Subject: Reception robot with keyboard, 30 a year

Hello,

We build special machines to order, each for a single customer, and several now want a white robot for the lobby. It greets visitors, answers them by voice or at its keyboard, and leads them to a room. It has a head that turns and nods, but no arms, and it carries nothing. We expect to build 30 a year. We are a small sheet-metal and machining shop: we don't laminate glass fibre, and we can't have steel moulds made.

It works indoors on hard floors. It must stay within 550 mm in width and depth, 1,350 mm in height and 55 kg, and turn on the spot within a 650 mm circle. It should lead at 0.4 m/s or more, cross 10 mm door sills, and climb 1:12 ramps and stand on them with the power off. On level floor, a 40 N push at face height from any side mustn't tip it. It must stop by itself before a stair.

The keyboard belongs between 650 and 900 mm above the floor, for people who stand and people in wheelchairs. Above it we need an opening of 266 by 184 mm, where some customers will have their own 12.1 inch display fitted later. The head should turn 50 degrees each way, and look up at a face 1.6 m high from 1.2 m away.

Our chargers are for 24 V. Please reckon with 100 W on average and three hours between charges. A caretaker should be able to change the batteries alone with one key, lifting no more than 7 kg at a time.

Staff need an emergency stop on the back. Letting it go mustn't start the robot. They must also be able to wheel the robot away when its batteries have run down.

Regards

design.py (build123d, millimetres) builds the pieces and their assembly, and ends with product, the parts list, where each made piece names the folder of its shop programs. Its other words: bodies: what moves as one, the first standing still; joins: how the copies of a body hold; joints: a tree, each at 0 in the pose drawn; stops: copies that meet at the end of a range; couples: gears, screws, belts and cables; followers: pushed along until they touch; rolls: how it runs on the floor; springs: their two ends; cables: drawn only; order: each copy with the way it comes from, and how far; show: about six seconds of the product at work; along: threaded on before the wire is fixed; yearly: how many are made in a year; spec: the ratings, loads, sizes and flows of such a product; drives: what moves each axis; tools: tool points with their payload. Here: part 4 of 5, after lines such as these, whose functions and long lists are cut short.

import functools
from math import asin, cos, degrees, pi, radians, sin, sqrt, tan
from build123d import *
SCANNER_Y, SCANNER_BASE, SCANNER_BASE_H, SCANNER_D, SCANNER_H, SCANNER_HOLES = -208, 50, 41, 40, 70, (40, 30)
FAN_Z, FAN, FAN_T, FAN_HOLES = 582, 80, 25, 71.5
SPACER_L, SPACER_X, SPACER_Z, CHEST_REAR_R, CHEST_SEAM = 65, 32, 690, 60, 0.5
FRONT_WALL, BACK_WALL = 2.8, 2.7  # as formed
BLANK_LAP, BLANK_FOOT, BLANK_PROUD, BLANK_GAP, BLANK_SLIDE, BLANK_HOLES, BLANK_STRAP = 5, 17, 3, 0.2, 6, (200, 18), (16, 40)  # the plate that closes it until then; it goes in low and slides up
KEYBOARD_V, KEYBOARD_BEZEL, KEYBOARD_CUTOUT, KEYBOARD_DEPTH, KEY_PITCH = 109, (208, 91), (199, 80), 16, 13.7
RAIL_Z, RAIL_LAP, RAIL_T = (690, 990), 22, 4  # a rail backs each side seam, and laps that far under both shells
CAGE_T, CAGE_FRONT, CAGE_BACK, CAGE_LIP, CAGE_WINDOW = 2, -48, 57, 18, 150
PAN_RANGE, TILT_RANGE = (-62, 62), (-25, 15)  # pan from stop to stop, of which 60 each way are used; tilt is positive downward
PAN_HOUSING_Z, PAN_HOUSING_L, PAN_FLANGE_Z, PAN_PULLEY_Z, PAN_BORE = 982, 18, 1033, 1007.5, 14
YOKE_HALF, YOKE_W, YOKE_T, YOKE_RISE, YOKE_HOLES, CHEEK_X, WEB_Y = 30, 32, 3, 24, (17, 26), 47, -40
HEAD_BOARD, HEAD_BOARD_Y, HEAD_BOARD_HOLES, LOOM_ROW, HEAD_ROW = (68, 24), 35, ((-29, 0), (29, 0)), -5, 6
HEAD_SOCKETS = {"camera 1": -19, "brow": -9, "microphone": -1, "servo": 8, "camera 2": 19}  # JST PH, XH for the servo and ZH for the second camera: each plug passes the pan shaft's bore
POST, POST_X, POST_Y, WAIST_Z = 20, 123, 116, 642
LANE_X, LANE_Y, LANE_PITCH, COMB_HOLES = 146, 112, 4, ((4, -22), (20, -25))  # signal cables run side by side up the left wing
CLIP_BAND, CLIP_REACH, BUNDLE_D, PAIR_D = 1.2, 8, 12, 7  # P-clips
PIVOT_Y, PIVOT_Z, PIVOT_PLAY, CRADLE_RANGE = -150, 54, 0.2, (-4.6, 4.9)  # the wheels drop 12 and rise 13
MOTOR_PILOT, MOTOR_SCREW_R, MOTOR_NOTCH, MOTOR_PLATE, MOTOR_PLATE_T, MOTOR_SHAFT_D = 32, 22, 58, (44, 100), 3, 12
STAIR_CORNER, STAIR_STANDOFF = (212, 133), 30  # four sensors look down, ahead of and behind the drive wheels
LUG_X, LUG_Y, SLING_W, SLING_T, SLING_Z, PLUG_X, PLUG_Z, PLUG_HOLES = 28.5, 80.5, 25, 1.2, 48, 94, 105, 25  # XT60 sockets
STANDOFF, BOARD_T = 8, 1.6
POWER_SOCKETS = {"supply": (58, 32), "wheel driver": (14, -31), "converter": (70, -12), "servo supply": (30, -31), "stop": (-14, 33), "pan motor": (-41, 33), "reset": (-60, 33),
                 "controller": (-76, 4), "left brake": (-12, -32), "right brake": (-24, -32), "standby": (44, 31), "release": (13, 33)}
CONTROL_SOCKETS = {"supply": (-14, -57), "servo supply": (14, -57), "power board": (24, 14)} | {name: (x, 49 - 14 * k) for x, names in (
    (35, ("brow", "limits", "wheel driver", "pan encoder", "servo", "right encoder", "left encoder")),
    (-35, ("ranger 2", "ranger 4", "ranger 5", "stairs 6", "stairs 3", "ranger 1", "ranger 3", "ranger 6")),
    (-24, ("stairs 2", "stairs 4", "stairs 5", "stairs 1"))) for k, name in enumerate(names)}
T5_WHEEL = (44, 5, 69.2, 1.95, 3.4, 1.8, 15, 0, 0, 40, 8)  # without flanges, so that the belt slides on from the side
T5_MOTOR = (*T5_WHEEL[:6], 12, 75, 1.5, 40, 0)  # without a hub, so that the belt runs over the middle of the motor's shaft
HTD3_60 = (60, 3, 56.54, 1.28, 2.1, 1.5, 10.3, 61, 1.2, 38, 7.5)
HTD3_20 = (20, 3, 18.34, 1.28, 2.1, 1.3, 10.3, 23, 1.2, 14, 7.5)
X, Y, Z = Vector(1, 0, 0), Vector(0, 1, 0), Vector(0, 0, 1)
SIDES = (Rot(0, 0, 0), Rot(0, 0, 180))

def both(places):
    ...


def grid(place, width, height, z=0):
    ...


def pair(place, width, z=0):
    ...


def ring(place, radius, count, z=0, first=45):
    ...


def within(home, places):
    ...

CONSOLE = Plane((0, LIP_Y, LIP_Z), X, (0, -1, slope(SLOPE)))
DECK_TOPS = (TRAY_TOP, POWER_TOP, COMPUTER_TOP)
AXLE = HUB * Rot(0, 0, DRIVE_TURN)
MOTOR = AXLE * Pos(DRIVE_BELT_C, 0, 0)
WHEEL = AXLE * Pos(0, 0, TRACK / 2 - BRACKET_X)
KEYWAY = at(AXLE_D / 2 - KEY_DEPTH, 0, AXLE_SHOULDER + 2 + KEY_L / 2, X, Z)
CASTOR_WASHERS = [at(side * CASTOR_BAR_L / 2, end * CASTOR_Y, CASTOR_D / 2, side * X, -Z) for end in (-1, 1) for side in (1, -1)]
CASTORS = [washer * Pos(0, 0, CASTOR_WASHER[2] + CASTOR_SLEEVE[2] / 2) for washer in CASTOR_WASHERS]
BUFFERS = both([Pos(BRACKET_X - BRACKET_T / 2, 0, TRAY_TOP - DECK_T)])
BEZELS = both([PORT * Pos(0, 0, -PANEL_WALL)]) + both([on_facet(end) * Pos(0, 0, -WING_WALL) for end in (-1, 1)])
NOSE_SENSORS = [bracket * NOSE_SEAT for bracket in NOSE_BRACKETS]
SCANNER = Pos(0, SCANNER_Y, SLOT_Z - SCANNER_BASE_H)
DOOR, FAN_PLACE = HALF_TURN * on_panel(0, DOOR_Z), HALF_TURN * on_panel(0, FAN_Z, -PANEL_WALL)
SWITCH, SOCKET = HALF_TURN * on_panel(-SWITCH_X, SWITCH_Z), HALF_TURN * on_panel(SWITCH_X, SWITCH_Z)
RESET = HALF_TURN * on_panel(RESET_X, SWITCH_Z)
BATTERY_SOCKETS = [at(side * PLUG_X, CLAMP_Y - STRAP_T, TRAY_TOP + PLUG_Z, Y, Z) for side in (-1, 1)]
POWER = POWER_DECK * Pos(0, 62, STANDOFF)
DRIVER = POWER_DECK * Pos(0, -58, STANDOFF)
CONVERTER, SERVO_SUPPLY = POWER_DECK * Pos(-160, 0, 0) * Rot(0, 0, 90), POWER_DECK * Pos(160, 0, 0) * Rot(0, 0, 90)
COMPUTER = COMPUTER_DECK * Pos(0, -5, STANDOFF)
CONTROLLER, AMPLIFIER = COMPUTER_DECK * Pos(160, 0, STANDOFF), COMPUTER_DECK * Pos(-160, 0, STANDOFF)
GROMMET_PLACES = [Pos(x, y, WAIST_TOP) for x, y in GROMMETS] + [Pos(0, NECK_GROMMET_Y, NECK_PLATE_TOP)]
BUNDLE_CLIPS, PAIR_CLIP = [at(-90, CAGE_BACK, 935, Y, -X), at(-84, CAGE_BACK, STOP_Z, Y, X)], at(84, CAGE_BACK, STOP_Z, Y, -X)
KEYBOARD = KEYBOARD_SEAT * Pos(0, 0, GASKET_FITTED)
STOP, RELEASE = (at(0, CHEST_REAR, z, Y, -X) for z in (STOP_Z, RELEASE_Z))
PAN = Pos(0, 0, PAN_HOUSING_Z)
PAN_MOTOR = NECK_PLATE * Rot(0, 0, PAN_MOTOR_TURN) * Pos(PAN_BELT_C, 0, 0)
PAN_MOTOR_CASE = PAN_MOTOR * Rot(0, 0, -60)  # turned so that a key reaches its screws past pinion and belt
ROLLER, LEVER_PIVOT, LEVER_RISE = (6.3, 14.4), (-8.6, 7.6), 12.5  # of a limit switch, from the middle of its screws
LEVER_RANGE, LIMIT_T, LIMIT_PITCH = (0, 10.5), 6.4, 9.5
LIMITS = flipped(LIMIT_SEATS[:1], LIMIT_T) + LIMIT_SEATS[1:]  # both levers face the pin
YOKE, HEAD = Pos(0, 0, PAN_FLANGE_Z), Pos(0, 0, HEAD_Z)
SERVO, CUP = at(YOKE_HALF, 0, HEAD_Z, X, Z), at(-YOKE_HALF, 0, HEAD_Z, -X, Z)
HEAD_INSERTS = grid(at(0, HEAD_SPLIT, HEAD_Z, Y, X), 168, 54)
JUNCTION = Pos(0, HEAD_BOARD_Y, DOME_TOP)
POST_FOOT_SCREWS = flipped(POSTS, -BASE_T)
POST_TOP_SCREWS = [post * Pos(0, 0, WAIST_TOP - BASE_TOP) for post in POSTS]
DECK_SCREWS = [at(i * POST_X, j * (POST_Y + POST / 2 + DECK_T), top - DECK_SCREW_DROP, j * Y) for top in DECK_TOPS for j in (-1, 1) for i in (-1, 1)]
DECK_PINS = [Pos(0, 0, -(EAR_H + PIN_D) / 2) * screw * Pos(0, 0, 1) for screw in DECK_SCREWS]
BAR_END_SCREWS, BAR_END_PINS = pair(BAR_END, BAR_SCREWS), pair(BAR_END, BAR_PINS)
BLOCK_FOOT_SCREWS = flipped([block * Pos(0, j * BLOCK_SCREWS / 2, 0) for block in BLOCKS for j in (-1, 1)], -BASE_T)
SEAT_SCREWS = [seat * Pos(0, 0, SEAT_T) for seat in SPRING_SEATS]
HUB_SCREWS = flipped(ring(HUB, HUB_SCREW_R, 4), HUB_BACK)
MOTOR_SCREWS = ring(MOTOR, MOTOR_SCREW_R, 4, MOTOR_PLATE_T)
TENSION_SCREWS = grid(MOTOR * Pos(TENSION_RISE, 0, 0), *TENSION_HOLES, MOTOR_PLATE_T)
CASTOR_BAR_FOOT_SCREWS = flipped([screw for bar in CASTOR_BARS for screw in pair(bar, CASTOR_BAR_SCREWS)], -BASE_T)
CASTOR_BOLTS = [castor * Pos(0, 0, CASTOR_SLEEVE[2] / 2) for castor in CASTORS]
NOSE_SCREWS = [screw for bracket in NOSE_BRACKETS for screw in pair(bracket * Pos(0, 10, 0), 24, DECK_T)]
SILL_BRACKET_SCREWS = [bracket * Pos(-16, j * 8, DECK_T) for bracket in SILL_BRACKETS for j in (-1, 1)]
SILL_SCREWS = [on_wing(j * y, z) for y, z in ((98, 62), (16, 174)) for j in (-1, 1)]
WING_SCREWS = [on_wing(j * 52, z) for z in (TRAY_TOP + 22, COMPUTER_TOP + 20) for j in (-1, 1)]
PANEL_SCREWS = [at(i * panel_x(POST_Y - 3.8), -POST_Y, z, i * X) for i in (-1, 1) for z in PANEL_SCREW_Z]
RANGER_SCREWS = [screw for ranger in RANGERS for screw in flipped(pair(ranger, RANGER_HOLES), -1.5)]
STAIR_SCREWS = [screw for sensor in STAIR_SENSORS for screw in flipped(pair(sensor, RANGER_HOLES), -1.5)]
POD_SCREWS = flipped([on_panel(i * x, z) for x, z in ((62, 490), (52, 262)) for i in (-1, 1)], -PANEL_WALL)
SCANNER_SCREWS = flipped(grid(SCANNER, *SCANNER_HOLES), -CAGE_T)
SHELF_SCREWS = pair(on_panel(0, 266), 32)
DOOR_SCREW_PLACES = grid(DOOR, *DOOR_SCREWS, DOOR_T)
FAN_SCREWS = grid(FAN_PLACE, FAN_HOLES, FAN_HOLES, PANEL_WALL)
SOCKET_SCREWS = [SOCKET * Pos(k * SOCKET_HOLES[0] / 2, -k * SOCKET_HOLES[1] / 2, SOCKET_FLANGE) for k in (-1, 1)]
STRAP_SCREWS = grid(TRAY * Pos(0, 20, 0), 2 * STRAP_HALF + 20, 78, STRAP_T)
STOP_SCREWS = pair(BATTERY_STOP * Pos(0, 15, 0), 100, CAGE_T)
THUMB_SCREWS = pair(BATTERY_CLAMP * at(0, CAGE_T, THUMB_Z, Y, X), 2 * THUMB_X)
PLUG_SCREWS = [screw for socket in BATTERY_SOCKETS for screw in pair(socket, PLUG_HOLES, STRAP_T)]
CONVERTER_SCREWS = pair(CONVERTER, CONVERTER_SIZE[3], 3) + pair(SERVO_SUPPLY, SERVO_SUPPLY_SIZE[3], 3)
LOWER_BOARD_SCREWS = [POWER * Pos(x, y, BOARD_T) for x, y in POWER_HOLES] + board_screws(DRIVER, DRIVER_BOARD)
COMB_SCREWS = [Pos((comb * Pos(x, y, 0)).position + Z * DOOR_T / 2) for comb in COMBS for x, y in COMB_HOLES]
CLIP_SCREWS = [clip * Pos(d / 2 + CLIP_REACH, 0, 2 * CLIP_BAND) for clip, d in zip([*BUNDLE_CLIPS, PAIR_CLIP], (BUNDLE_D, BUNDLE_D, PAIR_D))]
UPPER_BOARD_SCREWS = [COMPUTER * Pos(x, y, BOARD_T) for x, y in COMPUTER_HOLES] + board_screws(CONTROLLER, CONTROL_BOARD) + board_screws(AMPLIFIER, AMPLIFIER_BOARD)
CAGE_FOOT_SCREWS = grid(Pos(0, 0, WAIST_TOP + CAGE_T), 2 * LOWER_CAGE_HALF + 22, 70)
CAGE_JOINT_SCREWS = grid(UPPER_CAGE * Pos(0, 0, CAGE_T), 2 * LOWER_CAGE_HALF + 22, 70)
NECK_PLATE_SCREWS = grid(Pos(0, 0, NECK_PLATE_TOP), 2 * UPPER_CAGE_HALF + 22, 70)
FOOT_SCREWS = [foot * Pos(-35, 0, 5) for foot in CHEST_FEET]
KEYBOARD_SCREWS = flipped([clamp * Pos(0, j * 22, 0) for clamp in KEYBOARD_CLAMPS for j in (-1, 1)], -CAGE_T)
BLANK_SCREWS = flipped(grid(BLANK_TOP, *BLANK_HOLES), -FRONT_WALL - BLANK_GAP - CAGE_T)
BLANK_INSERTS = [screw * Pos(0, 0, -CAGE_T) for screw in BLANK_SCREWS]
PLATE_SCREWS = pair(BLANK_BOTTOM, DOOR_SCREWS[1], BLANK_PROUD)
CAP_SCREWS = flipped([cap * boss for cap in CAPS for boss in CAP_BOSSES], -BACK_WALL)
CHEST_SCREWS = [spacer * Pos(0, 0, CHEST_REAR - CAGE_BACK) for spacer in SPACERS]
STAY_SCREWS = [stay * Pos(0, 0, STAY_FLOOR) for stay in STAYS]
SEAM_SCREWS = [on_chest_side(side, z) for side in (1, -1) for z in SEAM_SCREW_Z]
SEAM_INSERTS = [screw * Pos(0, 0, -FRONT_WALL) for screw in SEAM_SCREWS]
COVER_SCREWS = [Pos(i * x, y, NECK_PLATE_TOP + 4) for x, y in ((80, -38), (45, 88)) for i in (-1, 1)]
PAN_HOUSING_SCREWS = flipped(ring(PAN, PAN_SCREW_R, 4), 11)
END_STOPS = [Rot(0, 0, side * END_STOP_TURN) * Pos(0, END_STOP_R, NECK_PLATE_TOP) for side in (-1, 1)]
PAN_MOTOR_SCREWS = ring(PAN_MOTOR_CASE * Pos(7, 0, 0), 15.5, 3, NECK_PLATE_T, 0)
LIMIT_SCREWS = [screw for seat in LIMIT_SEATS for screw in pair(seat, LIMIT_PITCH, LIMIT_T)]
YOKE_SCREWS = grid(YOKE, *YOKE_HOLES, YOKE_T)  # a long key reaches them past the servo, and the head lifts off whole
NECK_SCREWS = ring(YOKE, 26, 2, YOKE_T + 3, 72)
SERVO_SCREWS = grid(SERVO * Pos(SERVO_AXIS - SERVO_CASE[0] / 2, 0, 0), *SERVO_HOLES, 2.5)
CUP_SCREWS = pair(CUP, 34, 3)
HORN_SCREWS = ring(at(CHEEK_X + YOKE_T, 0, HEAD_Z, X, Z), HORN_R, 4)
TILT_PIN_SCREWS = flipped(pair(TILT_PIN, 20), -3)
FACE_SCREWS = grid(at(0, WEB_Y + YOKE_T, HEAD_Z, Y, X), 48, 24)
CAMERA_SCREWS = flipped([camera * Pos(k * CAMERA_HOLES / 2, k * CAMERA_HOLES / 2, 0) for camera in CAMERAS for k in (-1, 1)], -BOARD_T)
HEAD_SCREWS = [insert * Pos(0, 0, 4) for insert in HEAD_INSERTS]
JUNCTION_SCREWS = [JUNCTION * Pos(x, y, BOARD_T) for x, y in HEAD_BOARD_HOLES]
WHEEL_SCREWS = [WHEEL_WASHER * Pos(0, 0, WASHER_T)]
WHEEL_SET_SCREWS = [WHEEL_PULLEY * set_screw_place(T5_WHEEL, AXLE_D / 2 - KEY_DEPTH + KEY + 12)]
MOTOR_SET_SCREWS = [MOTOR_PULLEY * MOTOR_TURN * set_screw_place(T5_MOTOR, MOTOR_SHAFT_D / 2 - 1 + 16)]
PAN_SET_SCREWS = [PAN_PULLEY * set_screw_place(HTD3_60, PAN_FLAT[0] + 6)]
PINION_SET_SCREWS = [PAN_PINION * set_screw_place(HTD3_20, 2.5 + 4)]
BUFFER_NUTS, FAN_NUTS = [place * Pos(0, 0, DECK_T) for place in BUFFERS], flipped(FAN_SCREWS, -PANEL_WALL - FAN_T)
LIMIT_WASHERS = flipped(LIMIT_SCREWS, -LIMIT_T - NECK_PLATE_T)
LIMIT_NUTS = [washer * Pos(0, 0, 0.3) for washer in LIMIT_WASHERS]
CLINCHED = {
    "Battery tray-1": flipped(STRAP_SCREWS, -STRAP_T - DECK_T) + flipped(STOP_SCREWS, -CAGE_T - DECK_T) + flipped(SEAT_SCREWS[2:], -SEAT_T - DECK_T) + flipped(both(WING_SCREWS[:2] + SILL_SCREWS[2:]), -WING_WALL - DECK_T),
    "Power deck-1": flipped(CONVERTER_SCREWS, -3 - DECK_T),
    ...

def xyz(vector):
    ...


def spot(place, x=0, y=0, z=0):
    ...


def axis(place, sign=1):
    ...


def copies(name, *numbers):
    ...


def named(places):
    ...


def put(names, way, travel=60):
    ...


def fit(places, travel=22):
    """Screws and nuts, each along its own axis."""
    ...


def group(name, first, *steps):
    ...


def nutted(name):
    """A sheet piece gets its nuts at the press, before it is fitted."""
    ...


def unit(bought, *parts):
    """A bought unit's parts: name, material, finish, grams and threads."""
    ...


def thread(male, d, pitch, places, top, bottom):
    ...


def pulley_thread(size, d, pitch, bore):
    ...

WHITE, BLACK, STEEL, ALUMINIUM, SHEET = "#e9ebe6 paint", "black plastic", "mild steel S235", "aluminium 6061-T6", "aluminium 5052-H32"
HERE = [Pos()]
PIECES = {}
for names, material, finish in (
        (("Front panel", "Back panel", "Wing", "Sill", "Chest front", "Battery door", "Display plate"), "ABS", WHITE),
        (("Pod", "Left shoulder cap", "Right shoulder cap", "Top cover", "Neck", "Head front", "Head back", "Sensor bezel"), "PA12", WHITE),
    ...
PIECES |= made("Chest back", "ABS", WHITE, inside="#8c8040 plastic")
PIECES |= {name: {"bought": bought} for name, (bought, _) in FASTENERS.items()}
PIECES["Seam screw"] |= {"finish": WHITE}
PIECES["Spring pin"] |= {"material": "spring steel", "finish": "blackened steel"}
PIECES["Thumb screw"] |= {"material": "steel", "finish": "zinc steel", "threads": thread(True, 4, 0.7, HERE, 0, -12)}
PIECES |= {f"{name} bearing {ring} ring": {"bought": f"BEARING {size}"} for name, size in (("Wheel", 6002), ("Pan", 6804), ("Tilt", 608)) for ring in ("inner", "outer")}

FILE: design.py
for bought, *parts in (
        ("planetary gear motor 56 mm, 24 V, 60 rpm, 51 to 1, 5 N m continuous, shaft 12 x 25 for 250 N, with encoder and spring-applied brake 0.1 N m, 24 V 3 W",
         ("Wheel motor", "steel", "steel", 1950, thread(False, 5, 0.8, ring(Pos(), MOTOR_SCREW_R, 4), 0, -10)), ("Wheel motor shaft", "steel", "steel", 29)),
        ("timing pulley T5, 44 teeth, 15 wide, without flanges, bore 12 with keyway", ("Wheel pulley", "aluminium", "aluminium", 0, pulley_thread(T5_WHEEL, 5, 0.8, 15.6))),
        ("timing pulley T5, 44 teeth, 10 wide, bore 12, without hub", ("Motor pulley", "aluminium", "aluminium", 0, pulley_thread(T5_MOTOR, 5, 0.8, MOTOR_SHAFT_D))),
        ("timing pulley HTD 3M, 60 teeth, 9 wide, bored to 25", ("Pan pulley", "aluminium", "aluminium", 0, pulley_thread(HTD3_60, 4, 0.7, 25))),
        ("timing pulley HTD 3M, 20 teeth, 9 wide, bore 6", ("Pan pinion", "aluminium", "aluminium", 0, pulley_thread(HTD3_20, 3, 0.5, 6))),
        ("timing belt T5, 10 wide, endless, 375 long, 75 teeth", ("Wheel belt", "rubber", "black rubber", 8)),
        ("timing belt HTD 3M, 9 wide, endless, 360 long, 120 teeth", ("Pan belt", "rubber", "black rubber", 8)),
        ("drive wheel 150 x 32, polyurethane on aluminium, bore 12 with keyway, 80 kg", ("Wheel hub", "aluminium", "aluminium", 0), ("Tyre", "TPU", "#1c1c1c rubber", 0)),
        ("parallel key DIN6885 A 4 x 4 x 36, steel C45", ("Key", "steel", "steel", 0)),
        ("hardened dowel pin 5 m6 x 30, steel, ISO 8734", ("Trip pin", "hardened steel, 60 HRC", "steel", 0)),
        ("bore circlip DIN 472 32 x 1.2, groove 33.7 x 1.3", ("Bore circlip", "spring steel", "blackened steel", 0)),
        ("shaft circlip DIN 471 20 x 1.2, groove 19 x 1.3", ("Shaft circlip", "spring steel", "blackened steel", 0)),
        ("double omni wheel 100 x 38, 18 polyurethane rollers, two ball bearings, bore 8, 40 kg", ("Castor sleeve", "steel", "steel", 0), ("Castor wheel", "aluminium", "aluminium", 0), ("Castor rollers", "TPU", "#2a2a2a rubber", 0)),
        ("flanged plain bush 8 x 10 x 7.5, flange 15, plastic", ("Pivot bush", "acetal (POM)", "grey plastic", 0)),
        ("shoulder screw 8 x 10, M6, ISO 7379, 12.9", ("Pivot screw", "steel", "blackened steel", 0, thread(True, 6, 1, HERE, -2.6, -11))),
        ("rubber foot with stud 25 x 15, M6 x 18, 27 kg", ("Buffer", "rubber", "black rubber", 6.5), ("Buffer stud", "steel", "zinc steel", 10, thread(True, 6, 1, HERE, 0, 18))),
        ("nylon snap-in cable bush for a 20 mm hole in 3 mm sheet", ("Grommet", "PA6", BLACK, 0)),
        ("nylon P-clip 12 mm, 10 wide, M4, black", ("Large cable clip", "PA6", BLACK, 0)),
        ("nylon P-clip 7 mm, 10 wide, M4, black", ("Small cable clip", "PA6", BLACK, 0)),
        ("brass board standoff M3 x 8, stud 6", ("Standoff", "brass", "brass", 0, thread(True, 3, 0.5, HERE, 0, -6) + thread(False, 3, 0.5, HERE, STANDOFF, 2))),
        ("brass board standoff M3 x 30, stud 6", ("Sensor standoff", "brass", "brass", 0, thread(True, 3, 0.5, HERE, 0, -6) + thread(False, 3, 0.5, HERE, STAIR_STANDOFF, STAIR_STANDOFF - 6))),
        ("male-female hexagon standoff M4 x 65 + 8, 7 across flats, steel", ("Spacer", "steel", "zinc steel", 0, thread(True, 4, 0.7, HERE, 0, -8) + thread(False, 4, 0.7, HERE, SPACER_L, SPACER_L - 10))),
        ("sealed lead battery 12 V 22 Ah, 181 x 77 x 167, at most 6.8 kg", ("Battery", "ABS", "#26282b plastic", 6790), ("Battery terminals", "brass", "tin", 0)),
        ("closed fuse holder for a 12 x 2 lug, with 15 A blade fuse, 32 V", ("Main fuse", "PA6", BLACK, 25)),
        ("rubber terminal boot for a 12 x 2 battery lug", ("Terminal boot", "rubber", "black rubber", 4)),
        ("elastic battery strap with sewn hand loop, webbing 25 x 1.2", ("Battery sling", "fabric", "black rubber", 14)),
        ("panel socket XT60, 2 poles, 30 A, with two M3 inserts", ("Battery socket", "PA6", "#e8c21a plastic", 7, thread(False, 3, 0.5, pair(Pos(), PLUG_HOLES), 0, -5))),
        ("dual motor driver 24 V, 2 x 10 A, adjustable current limit and ramp, serial input", ("Wheel driver", "FR4", "#1d4f91 plastic", 45), ("Wheel driver heat sink", "aluminium", "aluminium", 70)),
        ("DC-DC converter 24 V to 12 V, 10 A, potted", ("Converter", "aluminium", "aluminium", 270)),
        ("DC-DC converter 24 V to 6 V, 3 A, potted", ("Servo supply", "ABS", BLACK, 45)),
        ("mini-ITX computer board 170 x 170, 12 V 25 W, with memory, flash disk and wireless card", ("Computer", "FR4", "#1f6b3a plastic", 380), ("Computer heat sink", "aluminium", "aluminium", 140)),
        ("stereo amplifier module 12 V, 2 x 1 W", ("Amplifier", "FR4", "#1d4f91 plastic", 25)),
        ("infrared range sensor 4 to 30 cm, 5 V 20 mA", ("Range sensor", "ABS", BLACK, 4), ("Stair sensor", "ABS", BLACK, 4)),
        ("laser range scanner 4 m, 240 degrees, USB, 5 V 2.5 W", ("Laser scanner", "PC", "#15171c plastic", 160, thread(False, 3, 0.5, grid(Pos(), *SCANNER_HOLES), 0, 6))),
        ("axial fan 80 x 80 x 25, 12 V 2 W, 64 m3/h", ("Fan", "PBT-GF30", BLACK, 44), ("Fan rotor", "PBT-GF30", BLACK, 30)),
        ("two-pole rocker switch 16 A, snap-in, for a cut-out 28.5 x 22", ("Main switch", "PA6", BLACK, 10), ("Main switch rocker", "PA6", "#c0281e plastic", 2)),
        ("XLR panel socket, D size, 3 female contacts, 16 A", ("Charge socket", "zinc", "chrome", 28)),
        ("stainless push button M16, 1 NO, 3 A, with nut", ("Reset button body", "stainless steel 304", "steel", 14, thread(True, 16, 1, HERE, 0, -15)), ("Reset button cap", "stainless steel 304", "#1d4f91 paint", 2),
         ("Reset button nut", "brass", "nickel", 2, thread(False, 16, 1, HERE, 0, 3))),
        ("stainless push button M16, momentary, 2 NO, 3 A, with nut", ("Release button body", "stainless steel 304", "steel", 15, thread(True, 16, 1, HERE, 0, -15)), ("Release button cap", "stainless steel 304", "#e8c21a paint", 2),
         ("Release button nut", "brass", "nickel", 2, thread(False, 16, 1, HERE, 0, 3))),
        ("panel-mount keyboard 208 x 91, 63 keys, USB, 5 V", ("Keyboard", "ABS", "#dfe3df plastic", 260, thread(False, 3, 0.5, within(KEYBOARD, KEYBOARD_SCREWS), -CAGE_T, -CAGE_T - 8)), ("Keys", "ABS", "#1d2a36 plastic", 50)),
        ("flat loudspeaker 40 across, 8 ohm, 1 W", ("Loudspeaker", "steel", "#6f7472 paint", 11)),
        ("latching emergency stop switch M22, mushroom head 40, 2 NC, 6 A", ("Stop button body", "PA6", "#e8c21a plastic", 14, thread(True, 22, 1.5, HERE, -0.5, -13)), ("Stop button head", "PA6", "#c0281e plastic", 14),
         ("Stop button nut", "PA6", BLACK, 4, thread(False, 22, 1.5, HERE, -BACK_WALL, -BACK_WALL - 6)), ("Stop button contacts", "PA6", BLACK, 28)),
        ("spur gear motor 37 mm, 24 V, 35 rpm, 0.7 N m, encoder", ("Pan motor", "steel", "steel", 175, thread(False, 3, 0.5, ring(Pos(7, 0, 0), 15.5, 6, 0, 0), 0, -3.5)), ("Pan motor shaft", "steel", "steel", 7)),
        ("roller-lever microswitch 20 x 10, 5 A", ("Limit switch", "PA6", BLACK, 2), ("Limit switch lever", "stainless steel 304", "steel", 0.3)),
        ("hobby servo standard 60 g, digital, 180 deg, 6 V, 2 N m, with disc horn", ("Tilt servo", "PA6", BLACK, 59), ("Tilt servo output", "aluminium", "aluminium", 4, thread(False, 3, 0.5, within(SERVO, HORN_SCREWS), -YOKE_T, -YOKE_T - 3))),
        ("USB board camera 32 x 32, M12 lens, 5 V", ("Camera", "FR4", BLACK, 14)),
        ("electret microphone 9.7 across, -44 dB", ("Microphone", "aluminium", BLACK, 1)),
        ("infrared motion sensor 8 x 11, 5 V", ("Brow sensor", "PC", "#15171c plastic", 2)),
        ("dome aerial 18 x 8, 2.4 GHz, with MMCX socket", ("Aerial", "ABS", "#e9ebe6 plastic", 4))):
    PIECES |= unit(bought, *parts)
for name in ("Wheel belt", "Pan belt", "Bore circlip", "Shaft circlip", "Grommet", "Battery sling"):
    PIECES[name]["flexible"] = True

BODIES, JOINS, COUPLES, DRIVES, CRADLE_STEPS, DRIVE_STEPS = {"frame": ["Base plate-1"]}, [], [], [], [], []
BODIES["cradle"] = (["Cross bar-1"] + [copy for name in ("Drive bracket", "Pivot bush", "Bearing housing", "Bore circlip", "Motor plate", "Wheel motor", "Wheel belt", "Spring seat") for copy in copies(name, 1, 2)]
                    + copies("Wheel bearing outer ring", 1, 2, 3, 4) + named(both(BAR_END_SCREWS + BAR_END_PINS + HUB_SCREWS + MOTOR_SCREWS + TENSION_SCREWS) + SEAT_SCREWS[:2]))
JOINTS = [{"name": "cradle", "type": "hinge", "on": "frame", "moves": "cradle", "at": [0, PIVOT_Y, PIVOT_Z], "axis": xyz(X), "range": list(CRADLE_RANGE)}]  # the body stands on its castors, and the wheels follow the floor

for k, (hand, side) in enumerate(zip(("left", "right"), SIDES), 1):
    out, races = axis(side * AXLE), (2 * k - 1, 2 * k)
    inward, on_side = xyz(-Vector(out)), lambda places: [side * place for place in places]
    bearings = [[f"Wheel bearing {ring} ring-{n}" for ring in ("inner", "outer")] for n in races]
    BODIES[f"{hand} wheel"] = [f"{name}-{k}" for name in ("Axle", "Key", "Wheel pulley", "Wheel hub", "Tyre", "Wheel washer")] + copies("Wheel bearing inner ring", *races) + named(on_side(WHEEL_SCREWS + WHEEL_SET_SCREWS))
    BODIES[f"{hand} motor shaft"] = [f"Wheel motor shaft-{k}", f"Motor pulley-{k}"] + named(on_side(MOTOR_SET_SCREWS))
    JOINS += [[f"Wheel bearing inner ring-{n}", f"Axle-{k}", "press"] for n in races] + [[f"Pivot bush-{k}", f"Drive bracket-{k}", "press"]] + [[pin, "Cross bar-1", "press"] for pin in named(on_side(BAR_END_PINS))]
    JOINTS += [{"name": f"{hand} wheel", "type": "hinge", "on": "cradle", "moves": f"{hand} wheel", "at": spot(side * WHEEL), "axis": xyz(X)},
               {"name": f"{hand} motor", "type": "hinge", "on": "cradle", "moves": f"{hand} motor shaft", "at": spot(side * MOTOR), "axis": xyz(X)}]
    COUPLES += [{"follows": f"{hand} motor", "drive": f"{hand} wheel", "between": [f"Motor pulley-{k}", f"Wheel pulley-{k}"], "belt": f"Wheel belt-{k}"}]
    # 7 N m, for a sill, pulls 200 N; the belt is set to 100 N a run, so the motor's shaft sees 200 of the 250 N that it bears. The brake holds 5 N m.
    DRIVES += [{"joint": f"{hand} wheel", "by": [f"Wheel motor-{k}", f"Wheel motor shaft-{k}"], "rated": 3, "peak": 7, "speed": 360, "brake": True}]
    DRIVE_STEPS += group(f"{hand} axle", f"Axle-{k}", put(bearings[0], inward, 20), put(bearings[1], out, 80))
    DRIVE_STEPS += group(f"{hand} gear motor", f"Motor plate-{k}", put([f"Wheel motor-{k}", f"Wheel motor shaft-{k}"], inward), fit(on_side(MOTOR_SCREWS)), put(f"Motor pulley-{k}", out), fit(on_side(MOTOR_SET_SCREWS), 38))
    DRIVE_STEPS += group(f"{hand} side", f"Drive bracket-{k}", put(f"Pivot bush-{k}", inward, 20), put(f"Bearing housing-{k}", inward), fit(on_side(HUB_SCREWS), 45), put(f"@{hand} axle", out), put(f"Bore circlip-{k}", out, 70),
                         put(f"Key-{k}", axis(side * AXLE * KEYWAY), 10), put(f"Wheel pulley-{k}", out), fit(on_side(WHEEL_SET_SCREWS), 18), put(f"Pivot block-{k}", inward, 30), put(f"Pivot screw-{k}", out, 30))
    CRADLE_STEPS += (put(f"@{hand} side", out) + fit(on_side(BAR_END_PINS + BAR_END_SCREWS)) + put(f"@{hand} gear motor", Plane(side * MOTOR).x_dir, 80) + fit(on_side(TENSION_SCREWS))
                     + [{"put": [f"Wheel belt-{k}"], "in_place": "wound"}]  # laid into the motor's pulley and slid onto the wheel's, with the motor slid in
                     + put([f"Wheel hub-{k}", f"Tyre-{k}"], out) + put(f"Wheel washer-{k}", out) + fit(on_side(WHEEL_SCREWS)))
DRIVE_STEPS += group("cradle", "Cross bar-1", put(copies("Spring seat", 1, 2), Z), fit(SEAT_SCREWS[:2]), CRADLE_STEPS) + put(copies("Heel pad", 1, 2), Z) + put("@cradle", Z, 100) + fit(BLOCK_FOOT_SCREWS)
CASTOR_JOINTS = [f"{end} {hand} castor" for end in ("front", "rear") for hand in ("left", "right")]
for k, (name, place) in enumerate(zip(CASTOR_JOINTS, CASTORS), 1):
    BODIES[name] = [f"Castor wheel-{k}"] + copies("Castor rollers", 2 * k - 1, 2 * k)
    JOINTS += [{"name": name, "type": "hinge", "on": "frame", "moves": name, "at": spot(place), "axis": xyz(X)}]
BODIES["neck"] = (copies("Pan bearing inner ring", 1, 2) + [f"{name}-1" for name in ("Pan shaft", "Shaft circlip", "Pan pulley", "Trip pin", "Servo cheek", "Bearing cheek", "Neck", "Microphone", "Head board", "Tilt servo", "Bearing cup", "Tilt bearing outer ring")]
                  + named(PAN_SET_SCREWS + YOKE_SCREWS + NECK_SCREWS + JUNCTION_SCREWS + SERVO_SCREWS + CUP_SCREWS))
BODIES["pan motor shaft"] = ["Pan motor shaft-1", "Pan pinion-1"] + named(PINION_SET_SCREWS)
BODIES["head"] = ([f"{name}-1" for name in ("Head front", "Head back", "Head bracket", "Tilt servo output", "Tilt pin", "Tilt bearing inner ring", "Brow sensor", "Aerial")] + copies("Eye window", 1, 2) + copies("Camera", 1, 2)
                  + named(HORN_SCREWS + TILT_PIN_SCREWS + FACE_SCREWS + CAMERA_SCREWS + HEAD_SCREWS + HEAD_INSERTS))
JOINTS += [{"name": "pan", "type": "hinge", "on": "frame", "moves": "neck", "at": spot(PAN), "axis": xyz(Z), "range": list(PAN_RANGE)},
           {"name": "pan motor", "type": "hinge", "on": "frame", "moves": "pan motor shaft", "at": spot(PAN_MOTOR), "axis": xyz(Z)},
           {"name": "tilt", "type": "hinge", "on": "neck", "moves": "head", "at": spot(HEAD), "axis": xyz(X), "range": list(TILT_RANGE)}]
LIMIT_JOINTS = ("left limit lever", "right limit lever")  # the switch's own spring lifts its lever
for k, (name, switch) in enumerate(zip(LIMIT_JOINTS, LIMITS), 1):
    BODIES[name] = [f"Limit switch lever-{k}"]
    JOINTS += [{"name": name, "type": "hinge", "on": "frame", "moves": name, "at": spot(switch, *LEVER_PIVOT, LIMIT_T / 2), "axis": axis(switch, -1), "range": list(LEVER_RANGE)}]
COUPLES += [{"follows": "pan motor", "drive": "pan", "between": ["Pan pinion-1", "Pan pulley-1"], "belt": "Pan belt-1"}]
DRIVES += [{"joint": "pan", "by": ["Pan motor-1", "Pan motor shaft-1"], "rated": 1, "peak": 1.5, "speed": 60},  # 1 N m pulls 35 N on a motor shaft that bears 50
           {"joint": "tilt", "by": ["Tilt servo-1", "Tilt servo output-1"], "rated": 0.7, "peak": 2, "speed": 40}]
BEZEL_HOSTS = ("Front panel-1", "Back panel-1", "Sill-1", "Sill-1", "Sill-2", "Sill-2")
JOINS += [[f"Sensor bezel-{k}", host, "glue"] for k, host in enumerate(BEZEL_HOSTS, 1)]
JOINS += [[copy, host, how] for name, host, how in (
    ("Door rail", "Back panel-1", "glue"), ("Heel pad", "Base plate-1", "glue"), ("Chest foot", "Chest front-1", "glue"), ("Loudspeaker", "Chest front-1", "glue"), ("Eye window", "Head front-1", "glue"),
    ("Pan bearing outer ring", "Pan housing-1", "press")) for copy in copies(name, 1, 2)]
JOINS += [[f"Grommet-{k}", host, "snap"] for k, host in enumerate(["Waist plate-1"] * 3 + ["Neck plate-1"], 1)]
JOINS += [[copy, host, "press"] for host, places in CLINCHED.items() for copy in named(places)]
JOINS += [["Battery pad-1", "Battery clamp-1", "glue"], ["Battery pad-2", "Battery stop-1", "glue"]] + [[f"Cover pad-{k}", f"Chest {half}-1", "glue"] for k, half in enumerate(("front", "front", "back", "back"), 1)]
JOINS += [[pin, f"Post-{(1, 3, 2, 4)[k % 4]}", "press"] for k, pin in enumerate(named(DECK_PINS))]
for k in (1, 2):
    JOINS += [[f"Battery-{k}", "Battery tray-1", "rests"], [f"Battery sling-{k}", f"Battery-{k}", "press"]] + [[f"{cover}-{k}", f"Battery terminals-{k}", "press"] for cover in ("Terminal boot", "Main fuse")]
JOINS += [[insert, host, "press"] for host, places in (("Head front-1", HEAD_INSERTS), ("Display plate-1", BLANK_INSERTS)) for insert in named(places)]  # knurled and set hot
SEAM_RAILS = ("Left seam rail-1", "Right seam rail-1")
JOINS += [[rail, "Chest back-1", "glue"] for rail in SEAM_RAILS] + [[insert, SEAM_RAILS[k // 2], "press"] for k, insert in enumerate(named(SEAM_INSERTS))]
JOINS += [["Door rail-3", "Chest front-1", "glue"], ["Brow sensor-1", "Head front-1", "glue"], ["Aerial-1", "Head back-1", "glue"], ["Microphone-1", "Neck-1", "glue"],
          ["Trip pin-1", "Pan shaft-1", "press"], ["Tilt bearing outer ring-1", "Bearing cup-1", "press"], ["Main switch-1", "Back panel-1", "snap"]]


def castor_steps(k):
    """A bar gets both its wheels at the bench."""
    steps = []
    for n in (2 * k - 1, 2 * k):
        wheel = [f"Castor sleeve-{n}", *BODIES[CASTOR_JOINTS[n - 1]]]
        steps += fit(CASTOR_WASHERS[n - 1:n]) + put(wheel, axis(CASTORS[n - 1]), 20) + fit(CASTOR_BOLTS[n - 1:n], 60)
    return group(f"castors {k}", f"Castor bar-{k}", steps) + put(f"@castors {k}", Z, 100)


def nose_steps(k):
    return group(f"nose {k}", f"Sensor bracket-{k}", put(f"Stair sensor-{k}", axis(NOSE_SENSORS[k - 1], -1), 20), fit(STAIR_SCREWS[2 * k - 2:2 * k])) + put(f"@nose {k}", Z) + fit(NOSE_SCREWS[2 * k - 2:2 * k])


def unit_steps(parts, count):
    """Bought units that go on from below."""
    return [step for k in range(1, count + 1) for step in put([f"{part}-{k}" for part in parts], -Z, 30)]


def battery_steps(k):
    """Sling, leads, boot and fuse go onto a battery at the bench; in the robot it is only plugged in."""
    return group(f"battery {k}", [f"Battery-{k}", f"Battery terminals-{k}"], put(f"Battery sling-{k}", -Z, 70), put([f"Terminal boot-{k}", f"Main fuse-{k}"], Z, 50)) + put(f"@battery {k}", Y, 340)


def port_steps(k):
    inward = axis(BEZELS[k - 1], -1)
    return put(f"Sensor bezel-{k}", inward, 30) + put(f"Range sensor-{k}", inward, 30) + fit(RANGER_SCREWS[2 * k - 2:2 * k])


def deck_steps(name, level, *more):
    """A deck comes down onto four pins; its screws square the posts and draw the rear ones out to it, and then their feet are tightened."""
    corners = slice(4 * level, 4 * level + 4)
    return fit(DECK_PINS[corners]) + group(name, name, fit(CLINCHED[name], 6), *more) + put("@" + name, Z, WAIST_Z + 40 - DECK_TOPS[level]) + fit(DECK_SCREWS[corners])


CONSOLE_OUT, DOOR_OUT = CONSOLE.z_dir, Plane(DOOR).z_dir
PAN_RINGS = [[f"Pan bearing {ring} ring-{n}" for ring in ("inner", "outer")] for n in (1, 2)]
ORDER = [{"put": ["Base plate-1"]}, *DRIVE_STEPS, *sum((
    castor_steps(1), castor_steps(2), fit(CASTOR_BAR_FOOT_SCREWS), *map(nose_steps, (1, 2, 3, 4)),
    *[nutted(name) + put("@" + name, Z) for name in copies("Sill bracket", 1, 2, 3, 4)], put(copies("Post", 1, 2, 3, 4), Z), fit(both(SILL_BRACKET_SCREWS) + POST_FOOT_SCREWS),
    put(copies("Sensor standoff", *range(1, 9)), Z), put(copies("Stair sensor", 5, 6, 7, 8), Z, 20), fit(STAIR_SCREWS[8:]), put(copies("Drive spring", 1, 2), Z),
    group("clamp", "Battery clamp-1", put("Battery pad-1", -Y, 10)), group("front stop", "Battery stop-1", put("Battery pad-2", Y, 10)),
    group("strap", "Battery strap-1", fit(CLINCHED["Battery strap-1"], 6), put(copies("Battery socket", 1, 2), -Y, 10), fit(PLUG_SCREWS)),
    deck_steps("Battery tray-1", 0, put(copies("Spring seat", 3, 4), -Z), fit(SEAT_SCREWS[2:]), unit_steps(("Buffer", "Buffer stud"), len(BUFFERS)), fit(BUFFER_NUTS)),
    put("@front stop", Z), put("@strap", Z), fit(STOP_SCREWS + STRAP_SCREWS),
    deck_steps("Power deck-1", 1), put(copies("Standoff", *range(1, 11)) + copies("Cable comb", 1, 2) + ["Converter-1", "Servo supply-1"], Z),
    put("Power board-1", Z), put(["Wheel driver-1", "Wheel driver heat sink-1"], Z), fit(LOWER_BOARD_SCREWS + CONVERTER_SCREWS + COMB_SCREWS[:4]),
    deck_steps("Computer deck-1", 2), put(copies("Standoff", *range(11, 23)) + copies("Cable comb", 3, 4), Z),
    put(["Computer-1", "Computer heat sink-1"], Z), put(["Control board-1", "Amplifier-1"], Z), fit(UPPER_BOARD_SCREWS + COMB_SCREWS[4:]),
    nutted("Waist plate-1"), put("@Waist plate-1", Z), fit(POST_TOP_SCREWS), put(copies("Grommet", 1, 2, 3), Z),
    nutted("Lower cage-1"), put("@Lower cage-1", Z), fit(CAGE_FOOT_SCREWS), put(copies("Spacer", 1, 2, 3, 4), Y), nutted("Upper cage-1"), put("@Upper cage-1", Z), fit(CAGE_JOINT_SCREWS),

    group("pan shaft", "Pan shaft-1", put("Pan pulley-1", -Z), fit(PAN_SET_SCREWS), put("Trip pin-1", Y)),
    group("pan housing", "Pan housing-1", put(PAN_RINGS[0], -Z), put(PAN_RINGS[1], Z)),
    group("pan drive", "Neck plate-1", put("Grommet-4", Z), put("@pan housing", -Z), fit(PAN_HOUSING_SCREWS + END_STOPS),
          put(["Limit switch-1", "Limit switch lever-1"], Z), put(["Limit switch-2", "Limit switch lever-2"], Z), fit(LIMIT_SCREWS), fit(LIMIT_WASHERS), fit(LIMIT_NUTS), put("@pan shaft", Z), put("Shaft circlip-1", -Z),
          put(["Pan motor-1", "Pan motor shaft-1"], -Z), fit(PAN_MOTOR_SCREWS), put("Pan pinion-1", Z), fit(PINION_SET_SCREWS, 10),
          [{"put": ["Pan belt-1"], "in_place": "wound"}]),  # it goes on together with the pinion
    put("@pan drive", Z, 100), fit(NECK_PLATE_SCREWS),
    put(copies("Large cable clip", 1, 2) + ["Small cable clip-1"], Y), fit(CLIP_SCREWS),  # the loom goes in now, and its small plugs are threaded up the pan shaft

    group("scanner", "Scanner shelf-1", fit(CLINCHED["Scanner shelf-1"], 6), put("Laser scanner-1", Z), fit(SCANNER_SCREWS)),
    group("front", "Front panel-1", port_steps(1), put("@scanner", Y, 100), fit(SHELF_SCREWS), put("Pod-1", -Y, 100), fit(POD_SCREWS)), put("@front", -Y, 160),
    nutted("Door rail-1"), nutted("Door rail-2"),
    group("back", "Back panel-1", port_steps(2), put("@Door rail-1", -DOOR_OUT), put("@Door rail-2", -DOOR_OUT), put(["Fan-1", "Fan rotor-1"], -DOOR_OUT), fit(FAN_SCREWS, 40), fit(FAN_NUTS),
          put(["Main switch-1", "Main switch rocker-1"], DOOR_OUT), put("Charge socket-1", DOOR_OUT), put("Socket plate-1", -DOOR_OUT), fit(SOCKET_SCREWS),
          put(["Reset button body-1", "Reset button cap-1"], DOOR_OUT), put("Reset button nut-1", -DOOR_OUT)),
    put("@back", Y, 160), fit(both(PANEL_SCREWS)),
    group("left sill", "Sill-1", port_steps(3), port_steps(4)), put("@left sill", X, 120), group("right sill", "Sill-2", port_steps(5), port_steps(6)), put("@right sill", -X, 120),
    put("Wing-1", X, 120), put("Wing-2", -X, 120), fit(both(SILL_SCREWS + WING_SCREWS)),

    group("left rail", SEAM_RAILS[0], fit(SEAM_INSERTS[:2])), group("right rail", SEAM_RAILS[1], fit(SEAM_INSERTS[2:])),
    group("chest back", "Chest back-1", put("Right shoulder cap-1", -X), put("Left shoulder cap-1", X), fit(CAP_SCREWS), put("@left rail", -X, 30), put("@right rail", X, 30),
          put(["Stop button body-1", "Stop button head-1"], Y), put("Stop button nut-1", -Y), put("Stop button contacts-1", -Y), put(["Release button body-1", "Release button cap-1"], Y), put("Release button nut-1", -Y)),
    [{"put": ["@chest back"], "path": [[0, 0, 3], [0, 220, 0]]}], fit(CHEST_SCREWS), fit(STAY_SCREWS, 80),
    group("display plate", "Display plate-1", fit(BLANK_INSERTS), put(copies("Plate strap", 1, 2), -CONSOLE_OUT, 30), fit(BLANK_SCREWS)), nutted("Door rail-3"),
    group("console", "Chest front-1", [{"put": copies("Loudspeaker", 1, 2), "path": [xyz(-CONSOLE_OUT * 8), [0, 220, 0]]}], put("Chest foot-1", -X, 20), put("Chest foot-2", X, 20),
          put("Keyboard gasket-1", CONSOLE_OUT), put(["Keyboard-1", "Keys-1"], CONSOLE_OUT), put(copies("Keyboard clamp", 1, 2), -CONSOLE_OUT, 30), fit(KEYBOARD_SCREWS),
          put("@Door rail-3", -CONSOLE_OUT, 30)),
    [{"put": ["@console"], "path": [[0, -RAIL_LAP, 0], [0, 0, 3], [0, -160, 0]]}], fit(FOOT_SCREWS + SEAM_SCREWS),  # a key reaches the feet's screws through the display opening
    [{"put": ["@display plate"], "path": [xyz(CONSOLE_OUT * 0.1 - CONSOLE.y_dir * BLANK_SLIDE), xyz(CONSOLE_OUT * 80)]}], fit(PLATE_SCREWS),
    put(copies("Cover pad", 1, 2, 3, 4), Z), put("Top cover-1", Z), fit(COVER_SCREWS, 36),

    group("cup", "Bearing cup-1", put(["Tilt bearing inner ring-1", "Tilt bearing outer ring-1"], -X)),
    group("face", "Head front-1", fit(HEAD_INSERTS), put(copies("Eye window", 1, 2), -Y), put("Brow sensor-1", Y), put(copies("Camera", 1, 2), Y), fit(CAMERA_SCREWS), put("Head bracket-1", Y), fit(FACE_SCREWS)),
    group("head", "Neck-1", put("Microphone-1", Y, 20), put(["Servo cheek-1", "Bearing cheek-1"], -Z, 140), fit(NECK_SCREWS), put("Head board-1", Z), fit(JUNCTION_SCREWS),
          put(["Tilt servo-1", "Tilt servo output-1"], X, 32), fit(SERVO_SCREWS), put("@cup", -X), fit(CUP_SCREWS),
          [{"put": ["@face"], "path": [[2.2, 0, 0], [0, -140, 0]]}], fit(HORN_SCREWS), put("Tilt pin-1", -X, 25), fit(TILT_PIN_SCREWS)),
    put("@head", Z), fit(YOKE_SCREWS, 130),  # the loom is plugged into the head board from behind
    group("crown", "Head back-1", put("Aerial-1", Z)), put("@crown", Y, 120), fit(HEAD_SCREWS, 70),

    battery_steps(1), battery_steps(2), put("@clamp", Y, 160), fit(THUMB_SCREWS),
    put("Battery door-1", DOOR_OUT), fit(DOOR_SCREW_PLACES)), [])]


def cable(d, finish, *corners):
    """From corner to corner, each rounded. None keeps a coordinate; a body's name says what carries the corners after it."""
    body, route = "frame", []
    for corner in corners:
        if isinstance(corner, str):
            body = corner
        else:
            route.append((body, Vector([old if new is None else new for new, old in zip(corner, route[-1][1] if route else corner)])))
    runs = [b - a for (_, a), (_, b) in zip(route, route[1:])]
    needs = [0, *(3.5 * d * tan(radians(a.get_angle(b) / 2)) for a, b in zip(runs, runs[1:])), 0]
    through = []
    for k, run in enumerate(runs):
        way, spare = run.normalized(), run.length - needs[k] - needs[k + 1]
        share = min(1, run.length / max(needs[k] + needs[k + 1], 0.1))
        through.append([route[k][0], xyz(route[k][1] + way * needs[k] * share), xyz(way)])
        if spare > 0.5:
            through.append([route[k + 1][0], xyz(route[k + 1][1] - way * needs[k + 1]), xyz(way)])
    through[-1] = through[-1] if spare > 0.5 else [body, xyz(route[-1][1]), xyz(way)]
    return {"d": d, "finish": finish, "through": through}


def lead(place, x, y, z, way, reach):
    """A terminal, and the point that far out from it."""
    return spot(place, x, y, z), spot(place, *(Vector(x, y, z) + way * reach))


def above(place, x, y, z, level):
    """Down from that level into a socket."""
    socket = spot(place, x, y, z)
    return (*socket[:2], level), socket


def to_power(name, level, x=0, y=0):
    return above(POWER * Pos(x, y, 0), *POWER_SOCKETS[name], BOARD_T + 7, level)


def to_control(name, level):
    return above(CONTROLLER, *CONTROL_SOCKETS[name], BOARD_T + 7, level)


def lane_x(lane):
    return LANE_X + LANE_PITCH * lane


def up_wing(lane, end, start, name):
    """Up a corner of the left wing, through the combs, to the control board."""
    level = 556 + 3 * lane
    return (lane_x(lane), end * LANE_Y, start), (None, None, level), (None, end * 85, None), *to_control(name, level)


def in_bundle(lane, radius):
    return Vector(radius, 0).rotate(Axis.Z, 60 * lane)


def down_chest(grommet_number, lane, start, level, radius=4.5):
    x, y, _ = GROMMET_PLACES[grommet_number - 1].position + in_bundle(lane, radius)
    return (x, y, start), (None, None, level)


def through_clip(clip, d, offset):
    x, y, z = (clip * Pos(0, 0, d / 2 + CLIP_BAND)).position + offset
    return (x, y, z + 22), (x, y, z - 22)


def behind_cage(lane, radius, level):
    """Along the back of the cage, where the bay doesn't show it, and down through both clips."""
    offset = in_bundle(lane, radius)
    upper, lower = (through_clip(clip, BUNDLE_D, offset) for clip in BUNDLE_CLIPS)
    return (-45, 86 + offset.Y, 984), (upper[0][0], 72 + offset.Y, None), *upper, *lower, *down_chest(1, lane, 700, level, radius)


def through_neck(lane, start):
    """Down the pan shaft and out of the cage's window."""
    x, y, _ = in_bundle(lane, 4.4)
    return (x, y, start), (x, y, PAN_FLANGE_Z - 10), "frame", (x, y, PAN_HOUSING_Z - 2), (x, y, 962), (x, 86 + y, None), *behind_cage(lane, 3.8, 590 + 4 * lane)


def to_port(x, level):
    """Into a socket at the computer's rear edge."""
    socket = spot(COMPUTER, x, 85, 14)
    return (x, 108, level), (x, 108, socket[2]), socket


def to_header(x, level):
    return above(COMPUTER, x, -76, BOARD_T + 9, level)


def to_junction(name, row, level, aside=0):
    return above(JUNCTION, HEAD_SOCKETS[name] + aside, row, BOARD_T + 6, level)


def loom(name, lane):
    """From its plug on the head board into the body."""
    return "neck", *to_junction(name, LOOM_ROW, 1114)[::-1], (None, 11.8, None), (None, None, 1088), *through_neck(lane, 1060)


def pole(number, side, reach):
    """Plus or minus of a battery's socket: at its mouth, or at its back if the reach is negative."""
    return lead(BATTERY_SOCKETS[number - 1], -3.5 * side, 0, 3 if reach > 0 else -14, Z, reach)


def to_motor(k, y, reach):
    return "cradle", *lead(SIDES[k] * MOTOR, 0, y, -199.5, -Z, reach)[::-1]


def tab(x, y, reach):
    return lead(SWITCH, x, y, -26, -Z, reach)


def ranger_lead(place, reach):
    return lead(place, 0, 0, -7.5, -Z, reach)


RED, DARK, GREY = "#b3261e rubber", "black rubber", "#77797c rubber"
# 24 V: two 12 V 22 Ah batteries in series, each with a 15 A fuse on its plus lug and a plug; the two-pole main switch; the power board; 2.5 mm2, and XT60 plugs for 30 A throughout.
#   Minus is tied to the frame behind the switch. The 16 A charge socket lies between batteries and switch.
# 24 V for the logic, 3 A fuse: the power board's cut-off, which opens under 21.5 V and closes over 24 V. The controller reads this rail, warns, and shuts down at 22.5 V.
# 24 V for the drives, 7.5 A fuse, 1 mm2 in 10 A plugs: two force-guided relays in series. They close on 10 ohm, 2.6 A at most, which a transistor bridges once the capacitors are full.
#   They feed the wheel driver (set to 3.1 A a motor, which gives 7 N m, to 0.4 m/s, or 0.1 toward anything near, and to a ramp of 0.5 m/s2, which asks 26 N of the 160 that would lift the front castors),
#   the pan bridge on the power board (limited to 0.32 A; its Micro-Fit plug fits no brake's socket) and the servo supply (6 V, limited to 3 A; the servo stalls at 2.6 A; 0.34 mm2, and 3 A plugs on both boards, which fit no other socket there).
#   The controller reads this rail too, and both relays' rest contacts: it gives no enable while one is welded.
# The relays' coils, 0.06 A, run from the logic rail through both contacts of the stop button, and hold themselves: only the reset button pulls them in.
#   They return through two transistors: one is the controller's enable; the charger's plug opens the other by joining its third contact to minus.
# Both brakes, 0.25 A, are fed with the coils, so a stop closes them, but have a transistor of their own: the controller parks on them and drives on without a reset.
#   It also stops on them, without the driver's ramp, when a stair sensor loses the floor; a Zener diode lets them close quickly.
# 24 V standby, 1 A fuse, 1.5 mm2 in an XT30 plug: from the charge socket's pins, ahead of switch and cut-off. While the release button is held it lifts both brakes,
#   with the stop pressed, the switch off, the controller dead or the batteries run down, so that the robot can be wheeled.
#   The motors then generate: two diodes lead their current back to the batteries, and hold the drives' rail under 30 V.
# 12 V, 3.3 A in use: the converter, from the logic rail, to computer, amplifier and control board. The fan hangs on the computer's fan header.
# 5 V, 0.5 A: the control board, to six range sensors, eight stair sensors, three encoders and the brow sensor. It reads the limit switches and commands all drivers.
# USB from the computer: control board, scanner, keyboard and both cameras. Microphone, aerial and amplifier go to its own sockets.
# The head's leads end on the head board, and the aerial's at its own socket, so the head comes off without opening the body.
CABLES = [
    cable(3.2, RED, *pole(1, 1, -34), (None, None, 378), (PLUG_X, None, None), *pole(2, -1, -34)[::-1]),  # series link
    cable(3.2, RED, *pole(2, 1, -15), (120, None, None), (None, None, 320), (104, 90, 345), (None, 146, None), (85, None, 425), (85, 124, 448), *tab(0, -5.5, 18)[::-1]),  # plus to the switch
    cable(3.2, DARK, *pole(1, -1, -15), (-120, None, None), (None, None, 325), (-104, 90, 345), (None, 146, None), (-70, None, 420), (-30, 118, 444), (5, 118, 462), *tab(0, 5.5, 24)[::-1]),  # minus to the switch
    cable(3.2, DARK, *tab(10, 5.5, 34), (-20, 104, 486), (-100, 142, 440), (-POST_X, 146, 400), *lead(DECK_SCREWS[6], 0, 0, 3, Z, 14)[::-1]),  # minus to the frame
    cable(3, DARK, *lead(RESET, 0, 0, -33, -Z, 14), *to_power("reset", 452)),
    cable(2, GREY, *lead(SOCKET, 0, -4, -27, -Z, 14), *to_power("reset", 440, 3)),  # the charger's third contact
    cable(3.2, RED, *lead(SOCKET, -4, 0, -27, -Z, 22), *tab(0, -5.5, 23)[::-1]),  # charge socket
    cable(3.2, DARK, *lead(SOCKET, 4, 0, -27, -Z, 27), *tab(0, 5.5, 28)[::-1]),
    cable(3.2, RED, *tab(10, -5.5, 20), *to_power("supply", 445, -3.6)),
    cable(3.2, DARK, *tab(10, 5.5, 24), *to_power("supply", 458, 3.6)),
    cable(2.6, RED, *lead(SOCKET, -4, 0, -27, -Z, 12), *to_power("standby", 450, 0, 2.5)),
    cable(2.6, DARK, *lead(SOCKET, 4, 0, -27, -Z, 34), *to_power("standby", 440, 0, -2.5)),
    cable(4, DARK, *lead(RELEASE, 0, 0, -33, -Z, 16), *down_chest(2, 4.5, 690, 626), (58, 139, 596), (None, None, 484), (13, 114, None), *to_power("release", 484)),  # release button
    cable(5.5, RED, *to_power("wheel driver", 450)[::-1], *above(DRIVER, 0, 29, BOARD_T + 14, 450)),
    cable(5, RED, *to_power("converter", 466)[::-1], (-95, 67, None), *lead(CONVERTER, 37, -10, 14, X, 30)[::-1]),
    cable(4, RED, *to_power("servo supply", 436)[::-1], (110, 55, 428), *lead(SERVO_SUPPLY, 23, 0, 10, X, 32)[::-1]),
    cable(5, RED, *lead(CONVERTER, -37, 0, 14, -X, 77), (None, None, 570), (None, -75, None), *above(COMPUTER, -68, -50, BOARD_T + 12, 570)),  # 12 V to the computer
    cable(3, RED, *lead(CONVERTER, -37, 12, 14, -X, 73), (None, None, 556), *above(AMPLIFIER, -6, -26, BOARD_T + 10, 556)),  # 12 V to the amplifier
    cable(3, RED, *lead(CONVERTER, -37, -14, 14, -X, 62), (-100, -100, 470), (100, -96, 470), (146, -94, 470), *up_wing(1, -1, 490, "supply")),  # 12 V to the control board
    cable(3, GREY, *above(DRIVER, 27, 30, BOARD_T + 7, 455)[::-1], (146, -88, None), *up_wing(0, -1, 475, "wheel driver")),
    cable(3, GREY, *to_power("controller", 480)[::-1], (166, 84, None), *up_wing(6, 1, 498, "power board")),
    cable(3, GREY, *lead(SERVO_SUPPLY, -23, 0, 10, -X, 40), (160, -92, 440), *up_wing(2, -1, 465, "servo supply")),  # 6 V, which goes on with the servo's signal
    cable(4, DARK, *to_port(40, 575)[::-1], (95, 80, None), (160, 80, 560), *lead(CONTROLLER, 0, 30, 8, Y, 32)[::-1]),  # USB to the control board
    cable(3, GREY, *to_header(-16, 585)[::-1], *above(AMPLIFIER, 6, -26, BOARD_T + 10, 585)),  # sound to the amplifier
    cable(4, DARK, *lead(SCANNER, 0, SCANNER_BASE / 2, 14, Y, 42), (None, None, 575), *to_header(-6, 575)),
    cable(2.5, DARK, *lead(FAN_PLACE, -34, -28, -FAN_T, -Z, 12), (52, 112, 540), *lead(COMPUTER, 47, 85, 8, Y, 14)[::-1]),
    cable(4, DARK, *lead(KEYBOARD, 0, 0, -KEYBOARD_DEPTH, -Z, 30), *down_chest(3, 4.5, 700, 590), *to_header(8, 565)),
    cable(4, DARK, *lead(STOP, 0, -19, -36, -Y, 26), *down_chest(2, 3, 710, 622), (66, 139, 596), (None, None, 474), (20, 108, None), *to_power("stop", 474)),  # stop button
    cable(3.5, RED, *lead(PAN_MOTOR_CASE, 18, 3, -68.4, -Z, 25), *through_clip(PAIR_CLIP, PAIR_D, -1.6 * X), *down_chest(2, 1, 700, 618), (78, 140, 590), (None, None, 479), (20, 114, None), *to_power("pan motor", 479)),
    cable(3, GREY, *lead(PAN_MOTOR_CASE, 18, -3, -68.4, -Z, 25), *through_clip(PAIR_CLIP, PAIR_D, 1.8 * X), *down_chest(2, 0, 700, 600), *to_control("pan encoder", 575))]
